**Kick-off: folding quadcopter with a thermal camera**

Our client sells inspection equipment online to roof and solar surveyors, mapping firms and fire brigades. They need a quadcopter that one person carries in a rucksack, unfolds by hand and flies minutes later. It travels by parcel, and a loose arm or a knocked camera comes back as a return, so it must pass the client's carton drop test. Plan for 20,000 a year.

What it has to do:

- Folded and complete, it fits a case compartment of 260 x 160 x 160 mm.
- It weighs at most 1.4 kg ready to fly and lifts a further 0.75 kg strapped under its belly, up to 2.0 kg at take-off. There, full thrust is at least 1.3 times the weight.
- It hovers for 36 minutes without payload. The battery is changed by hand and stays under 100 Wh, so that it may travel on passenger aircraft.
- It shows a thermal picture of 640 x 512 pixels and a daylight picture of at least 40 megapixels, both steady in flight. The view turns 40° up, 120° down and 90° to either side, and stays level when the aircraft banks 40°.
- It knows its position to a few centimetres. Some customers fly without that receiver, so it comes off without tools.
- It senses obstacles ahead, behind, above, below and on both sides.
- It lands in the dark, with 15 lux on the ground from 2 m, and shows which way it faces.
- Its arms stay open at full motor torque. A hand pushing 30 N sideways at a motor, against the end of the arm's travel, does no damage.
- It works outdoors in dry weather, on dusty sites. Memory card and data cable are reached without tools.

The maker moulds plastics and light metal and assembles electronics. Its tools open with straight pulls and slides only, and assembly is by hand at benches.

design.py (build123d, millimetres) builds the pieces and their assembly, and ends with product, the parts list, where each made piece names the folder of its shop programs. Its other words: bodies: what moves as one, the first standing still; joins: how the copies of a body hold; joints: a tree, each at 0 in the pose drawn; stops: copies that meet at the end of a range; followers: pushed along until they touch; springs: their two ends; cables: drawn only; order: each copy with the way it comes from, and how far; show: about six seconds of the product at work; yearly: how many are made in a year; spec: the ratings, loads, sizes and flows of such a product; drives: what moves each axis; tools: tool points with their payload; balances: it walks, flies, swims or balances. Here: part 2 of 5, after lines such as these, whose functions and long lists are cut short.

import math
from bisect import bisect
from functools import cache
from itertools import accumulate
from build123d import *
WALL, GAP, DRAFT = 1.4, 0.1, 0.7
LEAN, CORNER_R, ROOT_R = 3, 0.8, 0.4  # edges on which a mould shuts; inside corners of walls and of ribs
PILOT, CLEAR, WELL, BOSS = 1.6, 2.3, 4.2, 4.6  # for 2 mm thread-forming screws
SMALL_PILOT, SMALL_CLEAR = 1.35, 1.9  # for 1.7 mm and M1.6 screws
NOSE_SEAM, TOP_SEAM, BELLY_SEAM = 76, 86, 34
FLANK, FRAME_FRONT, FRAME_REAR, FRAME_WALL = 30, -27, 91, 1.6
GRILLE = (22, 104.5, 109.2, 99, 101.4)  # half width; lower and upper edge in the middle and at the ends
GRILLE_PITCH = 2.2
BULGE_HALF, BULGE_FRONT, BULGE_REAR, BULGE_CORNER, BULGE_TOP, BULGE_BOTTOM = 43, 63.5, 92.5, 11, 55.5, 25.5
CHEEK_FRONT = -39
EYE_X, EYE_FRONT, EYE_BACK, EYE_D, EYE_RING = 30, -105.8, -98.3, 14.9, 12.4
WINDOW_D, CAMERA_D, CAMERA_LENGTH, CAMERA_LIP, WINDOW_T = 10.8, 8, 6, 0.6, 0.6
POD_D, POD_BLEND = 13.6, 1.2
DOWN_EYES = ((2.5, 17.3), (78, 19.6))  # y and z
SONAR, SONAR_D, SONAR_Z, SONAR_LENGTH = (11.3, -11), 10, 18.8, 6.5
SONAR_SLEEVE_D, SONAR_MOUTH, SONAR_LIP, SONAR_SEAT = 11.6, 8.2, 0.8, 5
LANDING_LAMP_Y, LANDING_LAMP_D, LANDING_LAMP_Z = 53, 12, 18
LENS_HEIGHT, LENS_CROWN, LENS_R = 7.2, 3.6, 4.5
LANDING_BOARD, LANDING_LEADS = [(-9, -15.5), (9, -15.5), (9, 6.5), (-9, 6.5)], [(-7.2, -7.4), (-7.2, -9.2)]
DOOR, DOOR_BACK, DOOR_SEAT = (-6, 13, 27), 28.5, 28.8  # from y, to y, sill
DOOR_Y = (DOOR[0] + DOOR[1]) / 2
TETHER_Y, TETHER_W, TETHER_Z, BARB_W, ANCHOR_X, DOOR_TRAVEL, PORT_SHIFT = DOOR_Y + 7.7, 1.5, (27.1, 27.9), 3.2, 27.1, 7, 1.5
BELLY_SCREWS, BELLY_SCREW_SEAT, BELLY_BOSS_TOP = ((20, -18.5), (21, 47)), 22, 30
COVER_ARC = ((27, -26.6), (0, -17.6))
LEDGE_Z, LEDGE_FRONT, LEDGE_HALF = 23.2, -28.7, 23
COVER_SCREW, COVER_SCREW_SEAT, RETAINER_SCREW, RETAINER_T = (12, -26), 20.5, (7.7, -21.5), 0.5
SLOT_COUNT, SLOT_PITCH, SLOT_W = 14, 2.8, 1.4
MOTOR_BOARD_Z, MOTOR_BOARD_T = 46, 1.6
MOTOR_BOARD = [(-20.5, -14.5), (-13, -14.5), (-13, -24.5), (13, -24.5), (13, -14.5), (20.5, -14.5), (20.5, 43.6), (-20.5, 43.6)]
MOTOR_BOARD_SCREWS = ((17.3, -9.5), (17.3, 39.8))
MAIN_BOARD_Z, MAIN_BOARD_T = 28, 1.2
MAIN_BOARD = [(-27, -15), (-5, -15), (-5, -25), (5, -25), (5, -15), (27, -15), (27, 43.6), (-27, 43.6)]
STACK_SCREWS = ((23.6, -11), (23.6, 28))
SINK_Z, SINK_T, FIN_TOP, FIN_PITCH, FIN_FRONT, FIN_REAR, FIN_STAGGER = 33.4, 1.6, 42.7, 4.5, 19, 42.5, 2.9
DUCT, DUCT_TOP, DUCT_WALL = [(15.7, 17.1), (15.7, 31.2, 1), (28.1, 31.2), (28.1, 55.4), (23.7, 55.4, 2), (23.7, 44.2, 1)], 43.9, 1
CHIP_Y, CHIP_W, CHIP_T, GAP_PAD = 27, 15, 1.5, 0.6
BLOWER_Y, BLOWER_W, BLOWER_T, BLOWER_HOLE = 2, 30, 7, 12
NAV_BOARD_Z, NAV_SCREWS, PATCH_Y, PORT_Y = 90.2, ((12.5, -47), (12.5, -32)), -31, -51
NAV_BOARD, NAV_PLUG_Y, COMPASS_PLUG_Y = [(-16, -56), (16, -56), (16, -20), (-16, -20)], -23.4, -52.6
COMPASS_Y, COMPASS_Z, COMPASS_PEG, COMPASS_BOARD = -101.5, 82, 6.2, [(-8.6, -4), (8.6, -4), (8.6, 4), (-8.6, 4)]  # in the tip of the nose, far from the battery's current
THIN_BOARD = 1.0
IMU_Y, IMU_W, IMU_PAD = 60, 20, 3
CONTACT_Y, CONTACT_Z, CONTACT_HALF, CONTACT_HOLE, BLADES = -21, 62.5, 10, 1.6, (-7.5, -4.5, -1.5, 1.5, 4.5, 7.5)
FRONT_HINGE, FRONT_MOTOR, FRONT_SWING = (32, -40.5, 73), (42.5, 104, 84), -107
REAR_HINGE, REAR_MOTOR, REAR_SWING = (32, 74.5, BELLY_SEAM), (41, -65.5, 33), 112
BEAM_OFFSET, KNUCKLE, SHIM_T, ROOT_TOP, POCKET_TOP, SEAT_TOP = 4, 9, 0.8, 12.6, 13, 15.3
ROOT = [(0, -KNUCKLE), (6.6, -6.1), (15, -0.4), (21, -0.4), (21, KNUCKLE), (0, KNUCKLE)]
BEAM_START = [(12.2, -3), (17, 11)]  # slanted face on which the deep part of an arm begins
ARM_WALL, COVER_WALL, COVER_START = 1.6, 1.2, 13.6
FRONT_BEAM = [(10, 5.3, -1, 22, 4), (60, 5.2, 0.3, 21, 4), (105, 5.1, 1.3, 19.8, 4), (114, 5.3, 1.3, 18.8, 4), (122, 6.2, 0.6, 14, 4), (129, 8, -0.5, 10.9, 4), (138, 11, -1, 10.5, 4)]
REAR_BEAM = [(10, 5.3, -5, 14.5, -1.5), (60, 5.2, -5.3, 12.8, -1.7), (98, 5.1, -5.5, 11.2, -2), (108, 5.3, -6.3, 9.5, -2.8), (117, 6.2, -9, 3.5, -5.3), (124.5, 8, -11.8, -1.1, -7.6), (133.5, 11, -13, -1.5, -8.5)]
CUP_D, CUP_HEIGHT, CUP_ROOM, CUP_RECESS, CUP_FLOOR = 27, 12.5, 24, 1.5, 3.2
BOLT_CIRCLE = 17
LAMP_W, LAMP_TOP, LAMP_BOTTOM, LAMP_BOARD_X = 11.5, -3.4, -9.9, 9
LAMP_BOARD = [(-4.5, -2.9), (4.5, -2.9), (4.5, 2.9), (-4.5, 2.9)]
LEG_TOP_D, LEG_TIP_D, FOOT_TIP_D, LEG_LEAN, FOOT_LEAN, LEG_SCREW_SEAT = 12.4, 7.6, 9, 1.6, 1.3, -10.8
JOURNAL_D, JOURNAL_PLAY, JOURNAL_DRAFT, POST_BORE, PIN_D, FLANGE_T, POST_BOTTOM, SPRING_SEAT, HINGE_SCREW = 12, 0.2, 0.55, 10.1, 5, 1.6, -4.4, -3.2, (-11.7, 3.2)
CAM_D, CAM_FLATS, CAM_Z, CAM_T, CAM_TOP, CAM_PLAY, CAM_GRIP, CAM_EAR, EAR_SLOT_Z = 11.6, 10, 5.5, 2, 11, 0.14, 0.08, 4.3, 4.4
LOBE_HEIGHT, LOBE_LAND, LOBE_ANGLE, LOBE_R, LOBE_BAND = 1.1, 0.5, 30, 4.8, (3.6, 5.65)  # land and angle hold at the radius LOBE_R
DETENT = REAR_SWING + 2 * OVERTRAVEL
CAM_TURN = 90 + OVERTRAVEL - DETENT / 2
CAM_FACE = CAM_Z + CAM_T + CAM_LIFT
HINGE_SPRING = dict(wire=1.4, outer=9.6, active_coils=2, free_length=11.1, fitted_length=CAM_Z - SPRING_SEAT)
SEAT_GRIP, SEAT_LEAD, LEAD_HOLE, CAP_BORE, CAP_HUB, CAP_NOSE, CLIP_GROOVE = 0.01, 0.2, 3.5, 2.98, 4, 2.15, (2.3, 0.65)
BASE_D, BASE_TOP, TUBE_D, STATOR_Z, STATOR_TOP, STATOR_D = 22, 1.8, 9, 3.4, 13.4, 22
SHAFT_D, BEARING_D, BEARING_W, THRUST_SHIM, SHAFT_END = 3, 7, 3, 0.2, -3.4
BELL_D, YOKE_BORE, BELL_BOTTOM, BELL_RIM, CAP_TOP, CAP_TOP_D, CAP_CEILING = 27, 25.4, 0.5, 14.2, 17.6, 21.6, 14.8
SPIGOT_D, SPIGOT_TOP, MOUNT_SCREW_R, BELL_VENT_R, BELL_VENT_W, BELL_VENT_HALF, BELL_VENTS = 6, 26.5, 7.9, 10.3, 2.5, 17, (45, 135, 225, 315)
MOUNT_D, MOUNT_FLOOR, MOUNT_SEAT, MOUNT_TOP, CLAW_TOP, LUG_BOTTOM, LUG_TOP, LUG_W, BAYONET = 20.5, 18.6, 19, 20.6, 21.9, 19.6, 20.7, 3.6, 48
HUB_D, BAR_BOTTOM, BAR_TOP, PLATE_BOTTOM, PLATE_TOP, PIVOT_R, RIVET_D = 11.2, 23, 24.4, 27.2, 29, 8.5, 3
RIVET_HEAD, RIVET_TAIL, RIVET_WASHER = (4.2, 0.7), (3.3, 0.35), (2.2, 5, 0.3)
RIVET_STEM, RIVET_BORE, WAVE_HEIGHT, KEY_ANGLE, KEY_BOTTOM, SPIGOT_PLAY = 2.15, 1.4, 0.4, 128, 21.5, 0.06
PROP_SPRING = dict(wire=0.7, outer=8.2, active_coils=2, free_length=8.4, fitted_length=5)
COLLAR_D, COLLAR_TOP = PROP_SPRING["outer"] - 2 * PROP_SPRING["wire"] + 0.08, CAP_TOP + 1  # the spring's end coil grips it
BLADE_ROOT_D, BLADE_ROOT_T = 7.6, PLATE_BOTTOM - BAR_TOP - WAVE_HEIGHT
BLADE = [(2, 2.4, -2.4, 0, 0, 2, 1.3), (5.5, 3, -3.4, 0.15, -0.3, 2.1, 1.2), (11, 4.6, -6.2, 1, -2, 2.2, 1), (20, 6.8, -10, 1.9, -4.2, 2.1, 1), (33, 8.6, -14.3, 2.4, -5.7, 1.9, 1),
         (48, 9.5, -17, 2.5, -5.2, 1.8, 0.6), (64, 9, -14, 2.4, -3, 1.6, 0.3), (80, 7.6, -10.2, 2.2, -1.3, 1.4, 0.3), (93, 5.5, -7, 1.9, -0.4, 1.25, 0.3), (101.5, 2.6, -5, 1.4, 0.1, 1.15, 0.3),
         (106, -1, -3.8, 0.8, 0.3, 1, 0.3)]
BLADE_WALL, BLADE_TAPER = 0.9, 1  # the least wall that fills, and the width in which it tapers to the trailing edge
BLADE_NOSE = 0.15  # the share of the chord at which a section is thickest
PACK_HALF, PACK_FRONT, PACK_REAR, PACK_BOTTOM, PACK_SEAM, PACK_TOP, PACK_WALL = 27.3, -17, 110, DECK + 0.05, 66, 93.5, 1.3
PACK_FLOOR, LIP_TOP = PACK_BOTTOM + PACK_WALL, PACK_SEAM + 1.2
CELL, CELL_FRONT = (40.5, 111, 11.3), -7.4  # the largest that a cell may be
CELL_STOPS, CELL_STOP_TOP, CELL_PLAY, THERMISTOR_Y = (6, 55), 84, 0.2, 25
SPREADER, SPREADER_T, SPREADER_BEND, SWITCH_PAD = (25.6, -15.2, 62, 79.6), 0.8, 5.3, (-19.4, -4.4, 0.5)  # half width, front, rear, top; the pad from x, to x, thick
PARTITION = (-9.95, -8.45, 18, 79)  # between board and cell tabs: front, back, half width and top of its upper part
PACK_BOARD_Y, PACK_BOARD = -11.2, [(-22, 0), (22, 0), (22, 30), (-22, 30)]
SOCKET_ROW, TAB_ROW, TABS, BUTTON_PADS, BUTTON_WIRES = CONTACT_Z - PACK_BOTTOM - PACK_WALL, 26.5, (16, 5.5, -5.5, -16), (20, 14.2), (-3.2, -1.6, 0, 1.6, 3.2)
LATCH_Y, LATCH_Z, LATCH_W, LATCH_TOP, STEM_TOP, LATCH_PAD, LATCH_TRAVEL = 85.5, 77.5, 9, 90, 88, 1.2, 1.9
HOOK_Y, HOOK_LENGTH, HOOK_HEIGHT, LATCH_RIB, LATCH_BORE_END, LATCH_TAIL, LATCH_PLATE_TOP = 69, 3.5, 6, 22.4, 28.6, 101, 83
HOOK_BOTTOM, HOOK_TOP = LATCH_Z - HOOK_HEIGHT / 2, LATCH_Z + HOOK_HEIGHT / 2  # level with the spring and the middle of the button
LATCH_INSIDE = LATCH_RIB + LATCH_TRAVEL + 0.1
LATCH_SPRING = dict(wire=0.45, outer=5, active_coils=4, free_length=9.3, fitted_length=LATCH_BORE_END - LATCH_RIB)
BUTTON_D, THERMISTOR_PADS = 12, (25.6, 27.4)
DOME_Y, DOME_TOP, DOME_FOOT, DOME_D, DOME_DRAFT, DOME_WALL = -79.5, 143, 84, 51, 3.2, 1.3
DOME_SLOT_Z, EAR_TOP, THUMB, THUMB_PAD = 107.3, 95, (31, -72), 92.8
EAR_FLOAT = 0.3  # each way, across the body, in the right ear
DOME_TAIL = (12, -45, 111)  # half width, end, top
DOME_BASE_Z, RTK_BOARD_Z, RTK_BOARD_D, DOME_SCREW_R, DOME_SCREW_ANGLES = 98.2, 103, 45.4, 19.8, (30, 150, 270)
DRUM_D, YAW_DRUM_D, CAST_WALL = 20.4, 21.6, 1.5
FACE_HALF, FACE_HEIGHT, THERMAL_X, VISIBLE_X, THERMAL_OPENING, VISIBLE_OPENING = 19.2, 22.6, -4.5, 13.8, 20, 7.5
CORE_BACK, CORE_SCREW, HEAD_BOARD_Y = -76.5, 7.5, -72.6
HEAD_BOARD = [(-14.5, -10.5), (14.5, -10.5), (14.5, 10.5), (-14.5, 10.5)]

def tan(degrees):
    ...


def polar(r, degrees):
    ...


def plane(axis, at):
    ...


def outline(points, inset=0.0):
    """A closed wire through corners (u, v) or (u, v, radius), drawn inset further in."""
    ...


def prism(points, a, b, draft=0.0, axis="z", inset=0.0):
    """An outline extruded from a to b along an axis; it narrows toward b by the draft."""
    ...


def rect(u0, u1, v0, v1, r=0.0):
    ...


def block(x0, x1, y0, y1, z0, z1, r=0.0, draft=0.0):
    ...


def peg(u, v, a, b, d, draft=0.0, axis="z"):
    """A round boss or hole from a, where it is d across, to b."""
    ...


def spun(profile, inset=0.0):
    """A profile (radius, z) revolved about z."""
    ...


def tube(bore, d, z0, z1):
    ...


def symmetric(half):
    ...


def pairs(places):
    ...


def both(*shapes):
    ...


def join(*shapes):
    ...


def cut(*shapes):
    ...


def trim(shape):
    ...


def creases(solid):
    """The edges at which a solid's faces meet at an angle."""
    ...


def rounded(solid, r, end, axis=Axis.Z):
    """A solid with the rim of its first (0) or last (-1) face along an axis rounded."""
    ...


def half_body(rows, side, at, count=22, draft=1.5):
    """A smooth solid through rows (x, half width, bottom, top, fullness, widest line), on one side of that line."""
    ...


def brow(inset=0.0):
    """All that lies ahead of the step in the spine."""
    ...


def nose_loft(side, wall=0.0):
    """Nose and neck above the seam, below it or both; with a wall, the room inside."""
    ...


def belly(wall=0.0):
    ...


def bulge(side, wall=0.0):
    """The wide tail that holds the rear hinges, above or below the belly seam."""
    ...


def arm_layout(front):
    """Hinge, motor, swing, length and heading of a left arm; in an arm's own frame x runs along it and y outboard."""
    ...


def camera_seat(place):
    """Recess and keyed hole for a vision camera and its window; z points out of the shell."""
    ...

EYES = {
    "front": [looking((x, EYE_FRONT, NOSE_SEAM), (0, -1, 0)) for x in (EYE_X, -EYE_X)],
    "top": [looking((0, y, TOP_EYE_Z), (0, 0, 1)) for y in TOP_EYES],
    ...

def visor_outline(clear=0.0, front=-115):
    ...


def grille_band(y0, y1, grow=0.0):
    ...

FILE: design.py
def cover_zone(grow=0.0, z0=10, z1=40, draft=DRAFT):
    """The part of the belly ahead of the curved seam."""
    (x, y), (_, crown) = COVER_ARC
    far = x + 8
    sag = (crown - y) * (far / x) ** 2
    arc = Edge.make_three_point_arc((far, crown - sag + grow), (0, crown + grow), (-far, crown - sag + grow))
    corners = [(-far, crown - sag + grow), (-far, -50), (far, -50), (far, crown - sag + grow)]
    face = Face(Wire([arc, *(Edge.make_line(a, b) for a, b in zip(corners, corners[1:]))]))
    return Solid.extrude_taper(Pos(0, 0, z0) * face, (0, 0, z1 - z0), draft)


def door_notch(clear=0.0, x0=26, x1=33):
    return prism([(DOOR[0], 36), (DOOR[0] + 0.3, DOOR[2], 1.2), (DOOR[1] - 0.3, DOOR[2], 1.2), (DOOR[1], 36)], x0, x1, axis="x", inset=clear)


def opposite(shape):
    """A shape of the left door, and the same turned round to the right one."""
    return [Pos(0, DOOR_Y) * Rot(0, 0, a) * Pos(0, -DOOR_Y) * shape for a in (0, 180)]


@cache
def make_belly_cover():
    hinge_x, hinge_y, _ = REAR_HINGE
    post_end = BELLY_SEAM + POST_BOTTOM
    with BuildPart() as p:
        join(belly(), bulge(-1))
        mound = spun([(0, 0), (POD_D / 2, 0), (POD_D / 2 + 1.8, 0.8), (POD_D / 2 + 2.6, 2), (POD_D / 2 + 3.2, 7.5), (0, 7.5)])
        join(*(Pos(0, y, z) * mound for y, z in DOWN_EYES))  # blends round the two cameras
        room = belly(WALL).cut(cover_zone(WALL, 10, LEDGE_Z + WALL)).solid()
        cut(room.fillet(WALL / 2, [e for e in creases(room) if e.center().Z < LEDGE_Z]), bulge(-1, WALL))
        inside = [peg(x, y, BELLY_BOSS_TOP, 15, BOSS, -DRAFT) for x, y in pairs(BELLY_SCREWS)]
        inside += [peg(x, y, BELLY_SCREW_SEAT + 1.2, 15, WELL + 2.2, -DRAFT) for x, y in pairs(BELLY_SCREWS)]
        inside += [peg(x, y, SONAR_Z + SONAR_SEAT, 15, SONAR_SLEEVE_D + 2.4, -DRAFT) for x, y in pairs([SONAR])] + [peg(0, y, z + 3.2, 15, POD_D - 0.8, -DRAFT) for y, z in DOWN_EYES]
        inside += both(block(5.2, 14.5, -19, -13.5, 15, SONAR_Z + SONAR_SEAT - GAP, draft=DRAFT))
        inside += [peg(0, LANDING_LAMP_Y, LANDING_LAMP_Z + 2.6, 15, LANDING_LAMP_D + 2.6, -DRAFT), *(block(-30, 30, y - 0.55, y + 0.55, 15, 22.5, draft=DRAFT) for y in (18, 36))]
        inside += [block(-0.6, 0.6, *(y for y, _ in DOWN_EYES), 15, 22.4, draft=DRAFT)]  # ties the seats of the two cameras together
        join(*(s for shape in inside for s in (shape & belly(WALL / 2)).solids()))
        fillet([e for e in p.edges(Select.NEW) if e.length > 2 * SONAR_SLEEVE_D and math.dist((abs(e.center().X), e.center().Y), SONAR) < SONAR_SLEEVE_D], ROOT_R)  # roots of the transducers' seats
        join(*(peg(x, y, LEDGE_Z + 1, LEDGE_Z + h, d, DRAFT) for place, h, d in ((COVER_SCREW, 6.5, BOSS), (RETAINER_SCREW, 4.3, 3.8)) for x, y in pairs([place])))
        join(*both(peg(hinge_x, hinge_y, post_end, BULGE_BOTTOM + 0.8, WELL + 2.4, -DRAFT)))
        cut(rounded(cover_zone(0.05, 10, LEDGE_Z), WALL / 2, -1), block(-40, 40, -50, LEDGE_FRONT, 10, 40))
        cut(*both(cover_zone(0.05) & block(LEDGE_HALF, 40, -50, 0, 10, 40), door_notch()))
        # at one end of each door a seat, with a slot for the tether
        join(*(s for seat in opposite(block(ANCHOR_X, DOOR_SEAT + 0.05, TETHER_Y - 2.1, DOOR[1] + 1.2, 22, BELLY_SEAM, draft=0.55)) for s in (seat & belly(0.4)).solids()))
        cut(*opposite(block(26, DOOR_SEAT + 0.1, TETHER_Y - TETHER_W / 2 - 0.05, TETHER_Y + TETHER_W / 2 + 0.05, DOOR[2], BELLY_SEAM + 1, draft=-0.55)))
        cut(*(s for x, y in pairs(BELLY_SCREWS) for s in (peg(x, y, BELLY_SCREW_SEAT, 15, WELL, -DRAFT), peg(x, y, 21, 32, CLEAR, -0.6))))
        cut(*both(peg(hinge_x, hinge_y, post_end - 1.4, 20, WELL, -DRAFT), peg(hinge_x, hinge_y, 25, 32, CLEAR)))
        cut(*(peg(x, y, LEDGE_Z - 1, LEDGE_Z + 8, d) for place, d in ((COVER_SCREW, PILOT), (RETAINER_SCREW, SMALL_PILOT)) for x, y in pairs([place])))
        cut(block(-4.7, 4.7, RETAINER_SCREW[1] - 9, RETAINER_SCREW[1] + 2.3, LEDGE_Z - 1, LEDGE_Z + 3))  # way for the ribbon and its plug
        cut(*(peg(x, y, SONAR_Z + SONAR_SEAT + 1, 15, SONAR_SLEEVE_D + 0.02, -0.6) for x, y in pairs([SONAR])), *(s for place in EYES["down"] for s in camera_seat(place)))
        cut(peg(0, LANDING_LAMP_Y, 25, 15, LANDING_LAMP_D + GAP, -0.6))
    return p.part


def cover_slots():
    xs = [(k - (SLOT_COUNT - 1) / 2) * SLOT_PITCH for k in range(SLOT_COUNT)]
    return [block(x - SLOT_W / 2, x + SLOT_W / 2, -36, -29.2, 15, 26, SLOT_W / 2 - 0.05) for x in xs]


@cache
def make_slotted_cover():
    with BuildPart() as p:
        join(belly())
        trim(cover_zone(-0.05) & block(-40, 40, CHEEK_FRONT - 0.1, 0, 40, 10, draft=1.2))
        cut(belly(WALL))
        join(*(s for x, y in pairs([COVER_SCREW]) for s in (peg(x, y, LEDGE_Z - CAST_WALL, 15, WELL + 1.6, -DRAFT) & belly(WALL / 2)).solids()))
        cut(*cover_slots())
        cut(*(s for x, y in pairs([COVER_SCREW]) for s in (peg(x, y, COVER_SCREW_SEAT, 15, WELL), peg(x, y, 15, 25, CLEAR))))
    return p.part


def tether(z0, z1, grow=0.0, draft=0.0):
    barb, half = ANCHOR_X + 0.05 - DOOR_TRAVEL, TETHER_W / 2
    side = [(DOOR_SEAT + 0.2, half), (barb, half), (barb, BARB_W / 2), (barb - 0.8, BARB_W / 2), (barb - 2.4, half)]
    return prism([*((x, TETHER_Y + v) for x, v in side), *((x, TETHER_Y - v) for x, v in side[::-1])], z0, z1, draft, inset=-grow)


@cache
def make_port_door():
    """Soft plug over the card slot or the data port, with a nail notch; pulled out, it hangs by the barb of its tether."""
    lip, end, rail = ANCHOR_X + 0.3, TETHER_Y - 2.2, BELLY_SEAM - 2.3
    with BuildPart() as p:
        join(belly())
        trim(door_notch(0.02, DOOR_BACK))
        cut(block(20, DOOR_SEAT, end, DOOR[1] + 1, 20, 40), block(FLANK - 0.8, 40, DOOR_Y - 3, DOOR_Y + 3, 20, DOOR[2] + 1.6))
        join(block(lip, DOOR_BACK + 0.1, DOOR[0] + 0.3, end, rail, BELLY_SEAM - GAP), block(lip, DOOR_BACK + 0.1, DOOR[0] + 0.3, DOOR[0] + 1.5, DOOR[2] + 1.6, rail))
        # lips that snap behind the wall and behind the frame
        join(block(lip, DOOR_BACK - 0.25, DOOR[0] - 0.4, DOOR[0] + 1, DOOR[2] + 1.6, BELLY_SEAM - GAP), block(lip, DOOR_BACK - 0.17, DOOR[0] + 2, end - 1, rail, BELLY_SEAM + 0.4))
        join(tether(*TETHER_Z))
    return p.part


def eye_barrels(shrink=0.0):
    return both(peg(EYE_X, NOSE_SEAM, EYE_BACK, EYE_FRONT + shrink, EYE_D - 2 * shrink, 0.6, "y"))


@cache
def make_visor():
    with BuildPart() as p:
        join(nose_loft(0) & visor_outline(), *eye_barrels())
        cut(nose_loft(0, WALL))
        join(*both(peg(EYE_X, NOSE_SEAM, EYE_FRONT + 0.1, EYE_FRONT + 2.8, EYE_D - 1, axis="y")))
        cut(*both(peg(EYE_X, NOSE_SEAM, EYE_FRONT + WINDOW_T + CAMERA_LIP, -115, EYE_RING + GAP, -2, "y"), peg(EYE_X, NOSE_SEAM, EYE_FRONT + 2.8, -90, EYE_D - 2.6, -1, "y")))
        cut(*(camera_seat(place)[1] for place in EYES["front"]))
    return p.part


@cache
def make_eye_ring():
    with BuildPart() as p:
        join(tube(WINDOW_D + GAP, EYE_RING, -CAMERA_LIP - WINDOW_T, 0))
    return p.part


@cache
def make_top_grille():
    half, low, high, end_low, end_high = GRILLE
    with BuildPart() as p:
        join(grille_band(-20, 10) & brow(WALL + 0.2), grille_band(-20, 10, 0.7) & brow(-0.02))
        cut(brow(-1))
        bars = [k * GRILLE_PITCH for k in range(-8, 9)]  # air inlet
        edge = lambda x, crown, end: crown + (end - crown) * (x / half) ** 2
        cut(*(prism(rect(x - 0.58, x + 0.58, edge(x, low, end_low) + 1.1, edge(x, high, end_high) - 1), -20, 10, axis="y") for x in bars))
    return p.part


@cache
def make_sonar_sleeve():
    """Keeps the transmitter's ringing out of the shell and off the receiver."""
    with BuildPart() as p:
        join(tube(SONAR_D, SONAR_SLEEVE_D, 0, SONAR_SEAT), tube(SONAR_MOUTH, SONAR_SLEEVE_D, -SONAR_LIP, 0))
        chamfer(p.faces().sort_by(Axis.Z)[0].outer_wire().edges(), 0.25)
    return p.part


@cache
def make_landing_lens():
    """Flat outside; the crown inside gathers the LED's light into a beam of 70 degrees, and the rim carries the board."""
    r = LANDING_LAMP_D / 2
    with BuildPart() as p:
        with BuildSketch(Plane.XZ):
            with BuildLine():
                foot = (r - 1.9, LENS_CROWN - LENS_R + math.sqrt(LENS_R ** 2 - (r - 1.9) ** 2))
                Polyline((0, LENS_CROWN), (0, 0), (r - 0.4, 0), (r, 0.4), (r + 0.07, LENS_HEIGHT), (r - 1.1, LENS_HEIGHT), (r - 1.2, foot[1]), foot)
                RadiusArc(foot, (0, LENS_CROWN), -LENS_R)
            make_face()
        revolve(axis=Axis.Z)
    return p.part


BLOWER_SCREWS = [(s * BLOWER_HOLE, BLOWER_Y - s * BLOWER_HOLE) for s in (1, -1)]


@cache
def sink_casting():
    top, board_top = SINK_Z + SINK_T, MAIN_BOARD_Z + MAIN_BOARD_T
    with BuildPart() as p:
        join(block(-19, 19, -14.5, 41, SINK_Z, top, 3), *(block(-x - 2.7, x + 2.7, y - 3, y + 3, SINK_Z, top, 2.6) for x, y in STACK_SCREWS), prism(symmetric(DUCT), SINK_Z, top))
        join(*(peg(x, y, SINK_Z, board_top, 5.3, 2) for x, y in pairs(STACK_SCREWS)))
        join(block(-CHIP_W / 2, CHIP_W / 2, CHIP_Y - CHIP_W / 2, CHIP_Y + CHIP_W / 2, SINK_Z, board_top + CHIP_T + GAP_PAD, 2, 5))
        join(*(block(k * FIN_PITCH - 0.95, k * FIN_PITCH + 0.95, FIN_FRONT, FIN_REAR - abs(k) * FIN_STAGGER, top, FIN_TOP, 0.9, 2.5) for k in range(-3, 4)))
        join(*(peg(x, y, SINK_Z, SINK_Z - 1.5, 5, 5) for x, y in BLOWER_SCREWS))
    return p.part


@cache
def make_heat_sink():
    with BuildPart() as p:
        add(sink_casting())
        cut(*(peg(x, y, 25, 40, CLEAR) for x, y in pairs(STACK_SCREWS)), *(peg(x, y, 25, 40, 2) for x, y in BLOWER_SCREWS))
    return p.part


def duct_mouths(grow=0.0, reach=1.0):
    """The inlet, on the blower, and the two outlets, behind the slots in the flanks."""
    (half, front), _, (side, y0), (_, y1), *_ = DUCT
    floor, edge = SINK_Z + SINK_T - 1, DUCT_WALL + 0.05 - grow
    mouths = [block(edge - half, half - edge, front - reach, front + 2, floor, SINK_Z + SINK_T + BLOWER_T - 0.5 + grow, draft=LEAN),
              *both(block(side - 2, side + reach, y0 + edge, y1 - edge, floor, DUCT_TOP - DUCT_WALL + grow, draft=LEAN))]
    return [rounded(mouth, DUCT_WALL / 2, -1) for mouth in mouths]


def duct_hood(wall=0.0):
    """Its roof runs round into the walls, except over the inlet and the outlets."""
    hood = prism(symmetric(DUCT), SINK_Z + SINK_T, DUCT_TOP - wall, 1, inset=wall)
    return hood.fillet(1.5 * DUCT_WALL - wall, [e for e in hood.faces().sort_by(Axis.Z)[-1].edges() if abs(e.center().X) < DUCT[2][0] - wall - 0.3 and e.center().Y > DUCT[0][1] + 2])


@cache
def make_air_duct():
    """Hood that keeps the blower's air between the fins and leads it out; the bay round it draws fresh air over the motor board."""
    with BuildPart() as p:
        join(duct_hood())
        cut(duct_hood(DUCT_WALL), *duct_mouths())
    return p.part


IMU_PLAN = rect(-IMU_W / 2, IMU_W / 2, -IMU_W / 2, IMU_W / 2, 3)


@cache
def make_imu_pad():
    with BuildPart() as p:
        join(prism(IMU_PLAN, 0, IMU_PAD))
    return p.part


def board(points, thickness, holes=(), hole=2.2, contact_row=None):
    with BuildPart() as p:
        join(prism([(x, y, 1) for x, y, *_ in points], 0, thickness))
        if holes:
            cut(*(peg(x, y, -1, 3, hole) for x, y in holes))
        if contact_row:
            cut(*(peg(x, contact_row, -1, 3, CONTACT_HOLE) for x in BLADES))
    return p.part


DOME_SCREWS = [(x, DOME_Y + y) for x, y in (polar(DOME_SCREW_R, a) for a in DOME_SCREW_ANGLES)]
HEAD_BOARD_HOLES = [(THERMAL_X, s * CORE_SCREW) for s in (1, -1)]


@cache
def make_motor_board():
    return board(MOTOR_BOARD, MOTOR_BOARD_T, pairs(MOTOR_BOARD_SCREWS), contact_row=CONTACT_Y)


@cache
def make_main_board():
    return board(MAIN_BOARD, MAIN_BOARD_T, pairs(STACK_SCREWS))


@cache
def make_navigation_board():
    return board(NAV_BOARD, THIN_BOARD, pairs(NAV_SCREWS))


@cache
def make_head_board():
    return board(HEAD_BOARD, THIN_BOARD, HEAD_BOARD_HOLES, SMALL_CLEAR)


@cache
def make_pack_board():
    return board(PACK_BOARD, MOTOR_BOARD_T, contact_row=SOCKET_ROW)


@cache
def make_lamp_board():
    return board(LAMP_BOARD, THIN_BOARD)


@cache
def make_rear_lamp_board():
    return board(LAMP_BOARD, THIN_BOARD)


@cache
def make_landing_board():
    return board(LANDING_BOARD, THIN_BOARD)


@cache
def make_compass_board():
    return board(COMPASS_BOARD, THIN_BOARD, pairs([(COMPASS_PEG, 0)]), SMALL_CLEAR)


@cache
def make_rtk_board():
    with BuildPart() as p:
        with BuildSketch() as plan:
            with Locations((0, DOME_Y)):
                Circle(RTK_BOARD_D / 2)
            add(Face(outline(rect(-8, 8, DOME_Y, PORT_Y + 3.5))))
            fillet(plan.vertices().filter_by(lambda v: abs(abs(v.X) - 8) < 0.01), 1)
        extrude(amount=THIN_BOARD)
        cut(*(peg(x, y, -1, 3, 2.2) for x, y in DOME_SCREWS))
    return p.part


# ---------------------------------------------------------------- arms
BEAM_PLANE = Plane((0, BEAM_OFFSET, 0))
BOLTS = (45, 135, 225, 315)  # the first and third also hold the leg


def beam_rows(front):
    return [(a, half, z0, z1, 5.5, seam) for a, half, z0, z1, seam in (FRONT_BEAM if front else REAR_BEAM)]


def cup_place(front):
    hinge, motor, _, length, _ = arm_layout(front)
    return Pos(length, BEAM_OFFSET, motor[2] - hinge[2])


def before_beam(z0, z1, grow=0.0):
    """What lies on the hinge's side of the slanted face, between two heights; it leans away from z0."""
    (a0, v0), (a1, v1) = BEAM_START
    return prism([(a0, v0), (a1, v1), (-15, v1), (-15, v0)], z0, z1, -DRAFT, inset=-grow)


def lamp_window(x0, x1, grow=0.0, draft=0.0):
    return prism(rect(-LAMP_W / 2, LAMP_W / 2, LAMP_BOTTOM, LAMP_TOP, 2), x0, x1, draft, "x", -grow)


def cam_angle(front):
    """How the arm cam is turned in the arm's own frame."""
    heading = arm_layout(front)[4]
    return heading + CAM_TURN if front else CAM_TURN - heading


def cam_outline(z0, z1, grip=0.0):
    return peg(0, 0, z0, z1, CAM_D - grip, JOURNAL_DRAFT) & block(-(CAM_FLATS - grip) / 2, (CAM_FLATS - grip) / 2, -9, 9, z0, z1, draft=JOURNAL_DRAFT)


NECK_SLOT, NECK_END, LOOM_TOP = 1.55, 34, ROOT_TOP - 2.2  # the walls thicken toward the hinge
LOOM_WAY = [(20, BEAM_OFFSET - NECK_SLOT), (20, BEAM_OFFSET + NECK_SLOT), (8.2, BEAM_OFFSET + NECK_SLOT, 2), (8.2, -8), (13.9, -8), (13.9, 1.2, 0.8), (16, BEAM_OFFSET - NECK_SLOT)]


def loom_way(z0, grow=0.0):
    """The way for the loom out of an arm's root, under a lintel."""
    lintel = prism([(2.5, LOOM_TOP + 0.01), (-1, LOOM_TOP - 1.4), (-10, LOOM_TOP - 1.4), (-10, 14), (2.5, 14)], 0, 15, axis="x")
    return prism(LOOM_WAY, z0, LOOM_TOP + grow, LEAN, inset=(z0 - LOOM_TOP / 2) * tan(LEAN) - grow).cut(Pos(0, 0, grow) * lintel)


def cup_notch(grow=0.0):
    """The way for the loom through the wall of a motor cup."""
    return prism(rect(-18, -10, -2.3, 2.3), -CUP_HEIGHT - 1, grow - CUP_FLOOR, DRAFT, inset=-grow)


def arm_root(z0, z1, inset=0.0, draft=DRAFT):
    return prism(ROOT, z0, z1, draft, inset=inset).fuse(peg(0, 0, z0, z1, 2 * (KNUCKLE - inset) + 0.04, draft))

@cache
def arm(front):
    rows, cup = beam_rows(front), cup_place(front)
    seam, cup_seam = rows[0][5], rows[-1][5] - cup.position.Z
    room = [(a, half - ARM_WALL, z0, z1 - ARM_WALL * (1.2 if 108 < a < 125 else 1), n, mid - 0.6) for a, half, z0, z1, n, mid in rows]
    with BuildPart() as p:
        join(half_body(rows, 1, BEAM_PLANE))
        cut(before_beam(seam - 1, 25))
        root = arm_root(SHIM_T, ROOT_TOP)
        join(root.cut(block(10, 30, -5, 12, -1, seam + 0.03).cut(before_beam(-2, seam + 1, -0.08))) if front else root)
        join(cup * spun([(0, 0), (CUP_D / 2 - 0.15, 0, 0.5), (CUP_D / 2, cup_seam), (CUP_D / 2 - 0.1, -CUP_HEIGHT, 0.9), (0, -CUP_HEIGHT)]))
        join(cup * lamp_window(10, CUP_D / 2 + 0.5, 1.25, 4))
        cheeks = [prism([(u, BEAM_OFFSET + s * v) for u, v in ((10, NECK_SLOT), (22, NECK_SLOT), (NECK_END, 4.2), (10, 4.2))], seam - 1, 25, -DRAFT) for s in (1, -1)]
        cut(half_body(room, 1, BEAM_PLANE).cut(*cheeks, before_beam(-4, 25, 3.4), cup * peg(0, 0, -14, 1, CUP_D + 0.1, -DRAFT)), cup * cup_notch(), loom_way(-1 if front else seam - 0.5))
        # hinge bore: it runs on the post, and above that grips and keys the arm cam
        cut(peg(0, 0, 0, CAM_FACE + 0.1, JOURNAL_D + JOURNAL_PLAY, JOURNAL_DRAFT), Rot(0, 0, cam_angle(front)) * cam_outline(CAM_FACE, CAM_TOP, CAM_GRIP), peg(0, 0, 5, 14, 9.4))
        # motor cup: recess, room below, screw holes, slot for the leads, lamp window
        cut(cup * peg(0, 0, 1, -CUP_RECESS, BASE_D + GAP), cup * peg(0, 0, -CUP_HEIGHT - 1, -CUP_FLOOR, CUP_ROOM + 0.1, DRAFT), cup * peg(0, 0, 1, -5, 8.5))
        cut(*(cup * peg(*polar(BOLT_CIRCLE / 2, a), 1, -5, CLEAR) for a in BOLTS), cup * block(-11, -6, -1.8, 1.8, -5, 1, 1.5), cup * lamp_window(9.5, 16, 0, -0.6))
    return p.part


@cache
def arm_cover(front):
    rows, length = beam_rows(front), arm_layout(front)[3]
    seam = rows[0][5]
    room = [(a, 2.55, z0 + COVER_WALL, z1, 4, mid + 2) for a, half, z0, z1, n, mid in rows]
    with BuildPart() as p:
        join(half_body([(*r[:4], 3.6, r[5]) for r in rows], -1, BEAM_PLANE))
        join(block(NECK_END, 96, BEAM_OFFSET - 3.42, BEAM_OFFSET + 3.42, seam - 1.2, seam + 0.8))  # lips that locate it in the arm
        cut(before_beam(seam + 1, -8), block(0, COVER_START, -5, 5, seam + 1, -8, draft=-DRAFT), cup_place(front) * peg(0, 0, -6, -15, CUP_D + 0.06, -0.6))
        cut(half_body(room, -1, BEAM_PLANE) & block(18, length, -5, 13, 8, -14, draft=1))
    return p.part


def mirrored(shape):
    with BuildPart() as p:
        add(shape)
        mirror(about=Plane.XZ, mode=Mode.REPLACE)
    return p.part


@cache
def make_left_front_arm():
    return mirrored(arm(True))


def make_right_front_arm():
    return arm(True)


def make_left_rear_arm():
    return arm(False)


@cache
def make_right_rear_arm():
    return mirrored(arm(False))


@cache
def make_left_front_cover():
    return mirrored(arm_cover(True))


def make_right_front_cover():
    return arm_cover(True)


def make_left_rear_cover():
    return arm_cover(False)


@cache
def make_right_rear_cover():
    return mirrored(arm_cover(False))


def leg_cone(height, tip_d, lean, wall=0.0):
    top = -CUP_HEIGHT + (2 if wall else 0.5)
    return Solid.make_loft([Wire.make_circle(LEG_TOP_D / 2 - wall, Plane((0, 0, top))), Wire.make_circle(tip_d / 2 - wall, Plane((-lean, 0, 1.5 * wall - height)))], ruled=True)


def strut(height, tip_d, lean):
    """A hollow leg on a flange that closes the motor cup."""
    posts = [polar(BOLT_CIRCLE / 2, a) for a in BOLTS[::2]]
    with BuildPart() as p:
        join(leg_cone(height, tip_d, lean))
        fillet(p.faces().sort_by(Axis.Z)[0].edges(), 1)
        join(peg(0, 0, -CUP_HEIGHT, -CUP_HEIGHT + WALL, CUP_ROOM - 0.1), block(0.2 - CUP_D / 2, -10, -2.15, 2.15, -CUP_HEIGHT, -CUP_HEIGHT + WALL))  # flange, with a key
        join(*(s for x, y in posts for s in (peg(x, y, -CUP_HEIGHT + 1, LEG_SCREW_SEAT + 1.2, WELL + 2), peg(x, y, LEG_SCREW_SEAT, -CUP_FLOOR, BOSS, DRAFT))))
        join(*(Rot(0, 0, a + 60) * block(5, 11.5, -0.7, 0.7, 1 - CUP_HEIGHT, -CUP_FLOOR, draft=DRAFT) for a in BOLTS[::2]))  # ribs that stand on the cup's floor
        cut(leg_cone(height, tip_d, lean, 1.3), *(s for x, y in posts for s in (peg(x, y, -CUP_HEIGHT - 1, LEG_SCREW_SEAT, WELL), peg(x, y, -CUP_HEIGHT, 0, CLEAR))))
    return p.part


@cache
def make_leg():
    return strut(FRONT_MOTOR[2], LEG_TIP_D, LEG_LEAN)


@cache
def make_foot():
    return strut(REAR_MOTOR[2], FOOT_TIP_D, FOOT_LEAN)


@cache
def make_lamp_lens():
    back, middle = LAMP_BOARD_X + THIN_BOARD, (LAMP_TOP + LAMP_BOTTOM) / 2
    with BuildPart() as p:
        join(lamp_window(back, 16, -0.01, 0.6))
        trim(peg(-12, 0, 0, -15, 53.4))
        cut(prism(rect(-3.7, 3.7, middle - 2.1, middle + 2.1, 1), back, back + 1.4, 2, "x"))
        cut(*(prism(rect(s * 0.4, s * 3.6, middle - 2, middle + 2, 1), back + 1, CUP_D / 2 - 0.3, 2, "x") for s in (1, -1)))  # two cells
    return p.part


# ---------------------------------------------------------------- hinge cartridge
def lobe(z, inner, outer):
    """A ridge along x, whose flanks point at the axis so that they bear along a line."""
    foot = LOBE_LAND / 2 + (LOBE_HEIGHT + 0.1) / tan(LOBE_ANGLE)
    across = [(-foot, z - 0.1), (foot, z - 0.1), (LOBE_LAND / 2, z + LOBE_HEIGHT), (-LOBE_LAND / 2, z + LOBE_HEIGHT)]
    return Solid.make_loft([plane("x", r) * outline([(u * r / LOBE_R, v) for u, v in across]) for r in (inner, outer)], ruled=True)


@cache
def post_blank():
    """Flange, pin, and a cup that is the arm's journal; two slots in its rim guide the sliding cam."""
    x, y = HINGE_SCREW
    r, pin, rim, slot = JOURNAL_D / 2, PIN_D / 2, CAM_FACE - GAP, (CAM_EAR + CAM_PLAY) / 2
    at_rim = r - rim * tan(JOURNAL_DRAFT)
    with BuildPart() as p:
        join(spun([(0, POST_BOTTOM), (r, POST_BOTTOM, 0.4), (r, -FLANGE_T), (7, -FLANGE_T), (7, 0), (r, 0), (at_rim, rim - 0.3), (at_rim - 0.2, rim), (POST_BORE / 2, rim), (POST_BORE / 2 - 0.12, SPRING_SEAT),
                   (pin + 0.5, SPRING_SEAT), (pin + 0.4, 1.6), (pin, 2), (pin, SEAT_TOP - 0.7), (pin - 0.5, SEAT_TOP - 0.2), (0, SEAT_TOP - 0.2)]))
        join(prism([(-5.4, -4), (x + 1, -y - 2.5, 2), (x - 2.5, -y - 2.5, 1.4), (x - 2.5, y + 2.5, 1.4), (x + 1, y + 2.5, 2), (-5.4, 4)], -FLANGE_T, 0))
        cut(tube(4, 7, CAM_TOP, CAM_TOP + 0.75), *(peg(x, s * y, -3, 1, CLEAR) for s in (1, -1)), *(block(-slot, slot, s * 4, s * 7, EAR_SLOT_Z, rim + 1) for s in (1, -1)))
    return p.part


POST_THREAD, POST_HOLE = 3.6, 5


@cache
def make_hinge_post():
    with BuildPart() as p:
        add(post_blank())
        cut(peg(0, 0, POST_BOTTOM, POST_BOTTOM + POST_THREAD, 2), peg(0, 0, POST_BOTTOM, POST_BOTTOM + POST_HOLE, PILOT))
    return p.part


@cache
def make_sliding_cam():
    """Each of its two ears carries a lobe, so that it is keyed where the lobe bears."""
    top = CAM_Z + CAM_T
    with BuildPart() as p:
        join(peg(0, 0, CAM_Z, top, CAM_D), *(Rot(0, 0, a) * lobe(top, LOBE_BAND[0], 6) & peg(0, 0, 0, 12, 2 * LOBE_BAND[1]) for a in (90, 270)))
        cut(peg(0, 0, 0, 12, PIN_D + CAM_PLAY), *(tube(POST_BORE - 0.3, 20, 0, 12) & half for half in both(block(CAM_EAR / 2, 9, -9, 9, 0, 12))))
    return p.part


def cam_grooves(deeper=0.0):
    """One pair for the folded arm, one for the open arm."""
    return [Rot(0, 0, a + s * DETENT / 2) * lobe(CAM_FACE + deeper, LOBE_BAND[0] - 0.5, 7) for a in (0, 180) for s in (1, -1)]


@cache
def make_arm_cam():
    with BuildPart() as p:
        join(cam_outline(CAM_FACE, CAM_TOP))
        chamfer(p.faces().sort_by(Axis.Z)[-1].edges(), 0.3)
        cut(*cam_grooves(), peg(0, 0, 0, 12, PIN_D + GAP))
    return p.part


def coil(spring):
    with BuildPart() as p:
        join(tube(spring["outer"] - 2 * spring["wire"], spring["outer"], 0, spring["fitted_length"]))
    return p.part


@cache
def make_hinge_spring():
    return coil(HINGE_SPRING)


@cache
def make_hinge_shim():
    with BuildPart() as p:
        join(tube(JOURNAL_D + JOURNAL_PLAY, 16, 0, SHIM_T))
    return p.part


# ---------------------------------------------------------------- motor and propeller
@cache
def make_motor_base():
    r, seat = TUBE_D / 2, (BEARING_D - SEAT_GRIP) / 2
    with BuildPart() as p:
        join(spun([(seat, SEAT_LEAD - CUP_RECESS), (seat + SEAT_LEAD, -CUP_RECESS), (BASE_D / 2 - 0.3, -CUP_RECESS), (BASE_D / 2, 0.3 - CUP_RECESS), (BASE_D / 2, BASE_TOP), (r + 1, BASE_TOP), (r + 1, STATOR_Z), (r, STATOR_Z), (r, STATOR_TOP - 0.3),
                   (r - 0.3, STATOR_TOP), (seat + SEAT_LEAD, STATOR_TOP), (seat, STATOR_TOP - SEAT_LEAD), (seat, STATOR_TOP - BEARING_W), (seat - 0.5, STATOR_TOP - BEARING_W), (seat - 0.5, BEARING_W - CUP_RECESS), (seat, BEARING_W - CUP_RECESS)]))
        cut(*(peg(*polar(BOLT_CIRCLE / 2, a), -3, 3, 2) for a in BOLTS), peg(-BOLT_CIRCLE / 2, 0, -3, 3, LEAD_HOLE))
    return p.part


@cache
def make_bell_cap():
    r, spigot, bore = BELL_D / 2, SPIGOT_D / 2, CAP_BORE / 2
    with BuildPart() as p:
        join(spun([(bore, STATOR_TOP), (CAP_NOSE, STATOR_TOP), (CAP_NOSE, STATOR_TOP + 0.4), (CAP_HUB, STATOR_TOP + 0.4), (CAP_HUB, CAP_CEILING), (YOKE_BORE / 2 - 1, CAP_CEILING), (YOKE_BORE / 2 - 1, STATOR_TOP), (YOKE_BORE / 2, STATOR_TOP),
                   (YOKE_BORE / 2, BELL_RIM), (r, BELL_RIM), (r, BELL_RIM + 0.5), (CAP_TOP_D / 2, CAP_TOP), (COLLAR_D / 2, CAP_TOP), (COLLAR_D / 2, COLLAR_TOP), (spigot, COLLAR_TOP + (COLLAR_D - SPIGOT_D) / 2),
                   (spigot, SPIGOT_TOP - 0.3), (spigot - 0.3, SPIGOT_TOP), (bore, SPIGOT_TOP)]))
        with BuildSketch(Plane.XY.offset(CAP_CEILING - 0.2)):
            for a in BELL_VENTS:
                SlotArc(Edge.make_three_point_arc(*(polar(BELL_VENT_R, a + d) for d in (-BELL_VENT_HALF, 0, BELL_VENT_HALF))), BELL_VENT_W)
        extrude(amount=4, mode=Mode.SUBTRACT)
        cut(*(peg(s * MOUNT_SCREW_R, 0, CAP_CEILING - 0.2, 19, 2) for s in (1, -1)))
    return p.part


CLIP_TOP, SHAFT_TOP = -CUP_RECESS - THRUST_SHIM, 22


@cache
def make_motor_shaft():
    r, top, root, low = SHAFT_D / 2, SHAFT_TOP, CLIP_GROOVE[0] / 2, CLIP_TOP - CLIP_GROOVE[1]
    with BuildPart() as p:
        join(spun([(0, SHAFT_END), (r - 0.3, SHAFT_END), (r, SHAFT_END + 0.3), (r, low), (root, low), (root, CLIP_TOP), (r, CLIP_TOP), (r, top - 0.3), (r - 0.3, top), (0, top)]))
    return p.part


def claw_windows(top=LUG_TOP):
    return [Rot(0, 0, a) * block(-3.6, LUG_W / 2 + 0.05, 6, 7.8, CAP_TOP - 1, top) for a in (0, 180)]


@cache
def make_ccw_mount():
    """Bayonet socket: a lug passes under each claw, meets the stop and is sprung up into the notch."""
    claw = block(-3.6, 3.4, 6, 8.8, MOUNT_FLOOR, CLAW_TOP)
    with BuildPart() as p:
        join(spun([(4.3, CAP_TOP), (MOUNT_D / 2, CAP_TOP), (MOUNT_D / 2, MOUNT_TOP, 0.6), (7.8, MOUNT_TOP), (7.8, MOUNT_FLOOR), (4.3, MOUNT_FLOOR)]), claw, Rot(0, 0, 180) * claw)
        join(*both(block(5.9, 8, -2.05, 2.05, CAP_TOP + 0.5, MOUNT_SEAT)))
        cut(*claw_windows(LUG_TOP - 0.4), *(Rot(0, 0, a) * block(-LUG_W / 2 - 0.05, LUG_W / 2 + 0.05, 6, 7.8, MOUNT_FLOOR, LUG_TOP) for a in (0, 180)))
        cut(*(s for x in (MOUNT_SCREW_R, -MOUNT_SCREW_R) for s in (block(x - 2.1 if x > 0 else -12, 12 if x > 0 else x + 2.1, -2.1, 2.1, MOUNT_SEAT, 23), peg(x, 0, 17, 20, CLEAR))))
    return p.part


@cache
def make_cw_mount():
    return mirrored(make_ccw_mount())


def hub_keys(z0, z1, grow=0.0, draft=0.0):
    return [Rot(0, 0, KEY_ANGLE + a) * block(5.4, 7.2 + grow, -0.6 - grow, 0.6 + grow, z0, z1, draft=draft) for a in (0, 180)]


@cache
def make_ccw_hub():
    """A key trails each lug; on a mount of the other hand it lands on the claw and keeps the propeller off.

    The bore holds it square on the spigot. Pressed down, the hub plate stops on the spigot while the bar still clears the claws."""
    with BuildPart() as p:
        with BuildSketch(Plane.XY.offset(BAR_BOTTOM)):
            SlotCenterToCenter(2 * PIVOT_R, 8.2)
        extrude(amount=BAR_TOP - BAR_BOTTOM)
        join(peg(0, 0, LUG_BOTTOM, BAR_TOP, HUB_D, 0.6), peg(0, 0, BAR_TOP, PLATE_BOTTOM, 8.1), block(-LUG_W / 2, LUG_W / 2, -7.4, 7.4, LUG_BOTTOM, LUG_TOP), *hub_keys(KEY_BOTTOM, BAR_TOP - 0.3))
        cut(peg(0, 0, 19, CAP_TOP + PROP_SPRING["fitted_length"], 8.7, 1), peg(0, 0, 19, PLATE_TOP, SPIGOT_D + SPIGOT_PLAY), *(peg(s * PIVOT_R, 0, BAR_BOTTOM - 1, BAR_TOP + 1, RIVET_D + 0.05) for s in (1, -1)))
    return p.part


@cache
def make_cw_hub():
    return mirrored(make_ccw_hub())


@cache
def make_hub_plate():
    with BuildPart() as p:
        with BuildSketch(Plane.XY.offset(PLATE_BOTTOM)):
            RectangleRounded(2 * PIVOT_R + 7.6, 8.4, 3)
        extrude(amount=PLATE_TOP - PLATE_BOTTOM)
        chamfer(p.faces().sort_by(Axis.Z)[-1].edges(), 0.4)
        with Locations(*((s * PIVOT_R, 0, PLATE_TOP) for s in (1, -1))):
            CounterBoreHole((RIVET_D + 0.05) / 2, (RIVET_HEAD[0] + GAP) / 2, RIVET_HEAD[1])
    return p.part


@cache
def make_blade_rivet():
    """Semi-tubular; the tail is rolled over a steel washer that lies on the shoulder, so that setting it loads no plastic."""
    r, stem, bore, head, tail = RIVET_D / 2, RIVET_STEM / 2, RIVET_BORE / 2, RIVET_HEAD[0] / 2, RIVET_TAIL[0] / 2
    neck, under = PLATE_TOP - RIVET_HEAD[1], BAR_BOTTOM - RIVET_WASHER[2]
    with BuildPart() as p:
        join(spun([(0, BAR_BOTTOM), (bore, BAR_BOTTOM), (bore, under - RIVET_TAIL[1], 0.3), (tail, under - RIVET_TAIL[1], 0.2), (tail, under), (stem, under), (stem, BAR_BOTTOM), (r, BAR_BOTTOM),
                   (r, neck), (head, neck), (head, PLATE_TOP, 0.2), (0, PLATE_TOP)]))
    return p.part


def blade_line(station):
    """Leading edge, middle of the camber line and trailing edge."""
    s, lead, trail, z_lead, z_trail, *_ = station
    camber = 0.035 * (lead - trail) * min(1, (s - 2) / 18)
    return Vector(s, lead, z_lead), Vector(s, 0.58 * lead + 0.42 * trail, 0.58 * z_lead + 0.42 * z_trail + camber), Vector(s, trail, z_trail)


def aerofoil(station):
    """On the camber line: an elliptic nose, a parabolic back, and a tail that tapers to a narrow land."""
    (lead, crown, trail), (thick, land) = blade_line(station), station[5:]
    rise, body, shoulder = (crown - lead * 0.58 - trail * 0.42).Z / (0.58 * 0.42), 1 - BLADE_TAPER / (lead - trail).Y, max(BLADE_WALL, land + 0.1)
    nose = lambda u: thick * math.sqrt(1 - (1 - u / BLADE_NOSE) ** 2)
    back = lambda u: thick - (thick - shoulder) * ((u - BLADE_NOSE) / (1 - BLADE_NOSE)) ** 2
    at = lambda u, across: lead + (trail - lead) * u + Vector(0, 0, rise * u * (1 - u) + across / 2)
    shares = [(k / 12) ** 2 for k in range(13)]
    points = [at(body * u, way * (nose(u) if u < BLADE_NOSE else back(u))) for way, row in ((1, shares[::-1]), (-1, shares[1:])) for u in row]
    tail = [points[-1], at(1, -land), at(1, land), points[0]]
    return Wire([Edge.make_spline(points, parameters=list(range(len(points)))), *(Edge.make_line(a, b) for a, b in zip(tail, tail[1:]))])


@cache
def make_ccw_blade():
    with BuildPart() as p:
        join(Solid.make_loft([aerofoil(station) for station in BLADE]), peg(0, 0, -BLADE_ROOT_T / 2, BLADE_ROOT_T / 2, BLADE_ROOT_D))
        cut(peg(0, 0, -2, 2, RIVET_D + 0.12))
    return p.part


@cache
def make_cw_blade():
    return mirrored(make_ccw_blade())


@cache
def make_propeller_spring():
    return coil(PROP_SPRING)


# ---------------------------------------------------------------- battery
def pack_half(end, edge, wall=0.0):
    with BuildPart() as p:
        with BuildSketch(Plane.XY.offset(PACK_SEAM)), Locations((0, (PACK_FRONT + PACK_REAR) / 2)):
            RectangleRounded(2 * (PACK_HALF - wall), PACK_REAR - PACK_FRONT - 2 * wall, 8 - wall)
        extrude(amount=end - PACK_SEAM - math.copysign(wall, end - PACK_SEAM), taper=DRAFT)
        fillet(p.faces().sort_by(Axis.Z)[-1 if end > PACK_SEAM else 0].edges(), edge - wall)
    return p.part.solid()


def button_hole():
    return peg(0, PACK_SEAM, PACK_REAR - 4, PACK_REAR + 1, BUTTON_D + GAP, axis="y")


@cache
def make_battery_tray():
    floor, inner = PACK_FLOOR, PACK_HALF - PACK_WALL
    with BuildPart() as p:
        join(pack_half(PACK_BOTTOM, 2.5))
        cut(pack_half(PACK_BOTTOM, 2.5, PACK_WALL))
        # partition that keeps the cell tabs off the board and, through two ribs, takes the push on the socket
        front, back, half, top = PARTITION
        join(block(-inner - 0.6, inner + 0.6, front, back, floor - 0.3, top, draft=0.55) & pack_half(PACK_BOTTOM, 2.5, PACK_WALL / 2).fuse(block(-half, half, front - 1, back + 1, floor, top, draft=1)))
        fillet([e for e in p.edges(Select.NEW) if e.center().Z < PACK_SEAM - 1], PACK_WALL / 2)
        join(*both(block(CONTACT_HALF, CONTACT_HALF + 1.3, PACK_BOARD_Y - 0.03, front + 0.5, floor - 0.3, PACK_SEAM, draft=0.55)))
        # lips that locate the lid, and slots for the pack board
        join(*both(*(block(inner - 1.15, inner - 0.06, y, y + 12, floor - 0.3, LIP_TOP, draft=0.55) for y in (0, 45)), *(block(inner - 0.6, inner + 0.4, y, y + 12, floor + 1, PACK_SEAM, draft=0.55) for y in (0, 45))))
        join(*both(*(block(20.3, 23.5, y, y + 1.2, floor - 0.3, floor + 2.9) for y in (PACK_BOARD_Y + 0.05, PACK_BOARD_Y - MOTOR_BOARD_T - 1.25))))
        # ribs that lead all three cells in and hold them in the middle, clear of the lid's ribs
        near, far, top = CELL[0] / 2 + CELL_PLAY, SPREADER[0] - SPREADER_T, CELL_STOP_TOP
        rib = [(near, floor - 0.3), (far + 0.4, floor - 0.3), (far + 0.4, PACK_SEAM), (far, PACK_SEAM), (far - 0.2, top), (near + 1.2, top), (near + 0.25, top - 3)]
        join(*both(*(prism(rib, y - 1, y + 1, axis="y") & block(0, 40, y - 0.75, y + 0.75, floor - 1, top + 1, draft=0.55) for y in CELL_STOPS)))
        cut(block(-CONTACT_HALF - GAP, CONTACT_HALF + GAP, PACK_FRONT - 1, PACK_FRONT + 2.5, CONTACT_Z - 3.4, PACK_SEAM + 1, draft=-LEAN), button_hole())
    return p.part


def latch_slots(grow=0.0):
    spans = (LATCH_Y - LATCH_W / 2 - 0.3, LATCH_Y + LATCH_W / 2 + 0.3, STEM_TOP + 0.15), (HOOK_Y - 0.25, HOOK_Y + HOOK_LENGTH + 0.25, HOOK_TOP + 0.3)
    return both(*(block(24.5, 30, y0 - grow, y1 + grow, PACK_SEAM - 1, top + grow, draft=0.55) for y0, y1, top in spans))


@cache
def make_battery_lid():
    with BuildPart() as p:
        join(pack_half(PACK_TOP, 7))
        cut(pack_half(PACK_TOP, 7, PACK_WALL))
        # a box behind each latch seats its spring and guides it
        front, rear = HOOK_Y - 1.25, LATCH_TAIL + 0.25
        join(*both((block(LATCH_RIB - 1.1, PACK_HALF + 2, front - 1, rear + 1, PACK_SEAM, PACK_TOP, 1.2, -0.55) & pack_half(PACK_TOP, 7, PACK_WALL / 2)).solid()))
        fillet([e for e in p.edges(Select.NEW) if e.center().Z > PACK_SEAM + 1], PACK_WALL / 2)
        room = (block(LATCH_RIB - (LATCH_Z - PACK_SEAM) * tan(0.55), PACK_HALF + 2, front, rear, PACK_SEAM, PACK_TOP, draft=0.55) & pack_half(PACK_TOP, 7, PACK_WALL)).solid()
        cut(*both(room.fillet(ROOT_R, [e for e in creases(room) if e.center().Z > PACK_SEAM + 1])))
        cut(*latch_slots())
        cut(*both(prism([(LATCH_RIB - 1.3, PACK_SEAM + 0.9), (LATCH_RIB - 1.3, PACK_SEAM), (LATCH_RIB - 0.7, PACK_SEAM)], HOOK_Y - 4, LATCH_TAIL + 3, axis="y")))  # lead-in beside the cells
        cut(button_hole())
    return p.part


@cache
def make_heat_spreader():
    """Takes the heat of the pack's switches and shunt through a gap pad and gives it to the front and both side walls."""
    half, front, rear, top = SPREADER
    band = rect(-half, half, front, rear + 10, SPREADER_BEND + SPREADER_T)
    with BuildPart() as p:
        join(prism(band, LIP_TOP, top))
        cut(prism(band, LIP_TOP, top, inset=SPREADER_T), block(-30, 30, rear, rear + 12, LIP_TOP, top))
    return p.part


@cache
def make_left_latch():
    """Ribbed button on a stem; the plate behind it lies against the inside of the lid on both sides of the spring and carries the hook."""
    wall, back, foot = PACK_HALF - PACK_WALL - 0.22, PACK_HALF + LATCH_TRAVEL, PACK_SEAM + 0.12
    y0, y1 = LATCH_Y - LATCH_W / 2, LATCH_Y + LATCH_W / 2
    lead_in = [(PACK_HALF - 0.5, HOOK_Y - 1), (back + 0.8, HOOK_Y + HOOK_LENGTH + 0.2), (back + 0.8, HOOK_Y - 1)]
    with BuildPart() as p:
        join(prism(rect(y0, y1, foot, LATCH_TOP, 1.5), back, back + LATCH_PAD, 4, "x"), prism(rect(y0 - 0.2, y1 + 0.2, foot, STEM_TOP, 1), back, LATCH_INSIDE, 0.55, "x"))
        cut(*(prism([(wall, y + 0.05 * s), (back + 0.1, y), (back + 0.1, y + s), (wall, y + s)], 60, 95) for y, s in ((y0, -1), (y1, 1))))
        plan = block(LATCH_INSIDE, wall, HOOK_Y - 1, LATCH_TAIL, 60, 95, ROOT_R)  # round, as the corners of its box are
        join(*(prism(rect(HOOK_Y - 1, end, low, LATCH_PLATE_TOP, 0.8), LATCH_INSIDE, wall, axis="x") & plan for end, low in ((LATCH_TAIL, foot + 1.2), (y0 - 2, foot))))
        join(prism(rect(HOOK_Y, HOOK_Y + HOOK_LENGTH, HOOK_BOTTOM, HOOK_TOP), wall, back + 0.1, 0.6, "x").cut(prism(lead_in, 60, 95)))
        join(*(prism(rect(y0 + 1, y1 - 1, z - 0.6, z + 0.6), back + LATCH_PAD - 0.1, back + LATCH_PAD + 0.35, 20, "x") for z in (foot + 2 + 2.2 * k for k in range(10))))
        cut(peg(LATCH_Y, LATCH_Z, 24, LATCH_BORE_END, LATCH_SPRING["outer"] + 0.5, 0.6, "x"))
        cut(*(prism(rect(y0 + 1.4, y1 - 1.4, low, high, 1), 24, LATCH_BORE_END, 1, "x") for low, high in ((foot + 1.4, LATCH_Z - 4), (LATCH_Z + 4, STEM_TOP - 1.4))))  # cored out
    return p.part


@cache
def make_right_latch():
    with BuildPart() as p:
        add(make_left_latch())
        mirror(about=Plane.YZ, mode=Mode.REPLACE)
    return p.part


@cache
def make_latch_spring():
    return coil(LATCH_SPRING)


# ---------------------------------------------------------------- RTK module
def dome_body(wall=0.0):
    foot, top = DOME_D / 2 - wall, DOME_D / 2 - (DOME_TOP - DOME_FOOT) * tan(DOME_DRAFT) - wall
    half, end, height = DOME_TAIL
    shell = Pos(0, DOME_Y) * spun([(0, DOME_FOOT - wall), (foot, DOME_FOOT - wall), (top, DOME_TOP - 0.4 - wall, 3.2 - wall), (8, DOME_TOP - wall, 100), (0, DOME_TOP - wall)])
    tail = prism(rect(-half - 1.5, half + 1.5, DOME_Y, end + 1, 3), DOME_FOOT - wall, height + 8, 4, inset=wall)
    tail = tail.cut(prism([(end + 5, height - 4.2 - wall), (end + 5, 125), (end - 25, 125), (end - 25, height + 8.4 - wall)], -20, 20, axis="x")).solid()
    return shell.fuse(tail.fillet(wall / 2, [e for e in creases(tail) if e.center().Z > height - 5 - wall and e.center().Y > DOME_Y + 12]) if wall else tail)


def dome_slots(y0=-112, y1=DOME_Y - 14):
    return both(prism(rect(2.8, 15.5, DOME_SLOT_Z - 1.2, DOME_SLOT_Z + 1.2, 1.15), y1, y0, -0.6, "y"))


EAR = [(20, -88.5), (THUMB[0] + 5.8, THUMB[1] - 5, 0.8), (THUMB[0] + 5.8, THUMB[1] + 5, 0.8), (20, THUMB[1] + 5)]


def ear_holes(z0, z1, d, draft=0.0):
    """Round in the left ear, which locates the dome; a slot in the right one, which only keeps it from turning."""
    (x, y), r = THUMB, d / 2
    return [peg(x, y, z0, z1, d, draft), block(-x - r - EAR_FLOAT, -x + r + EAR_FLOAT, y - r, y + r, z0, z1, r, draft)]
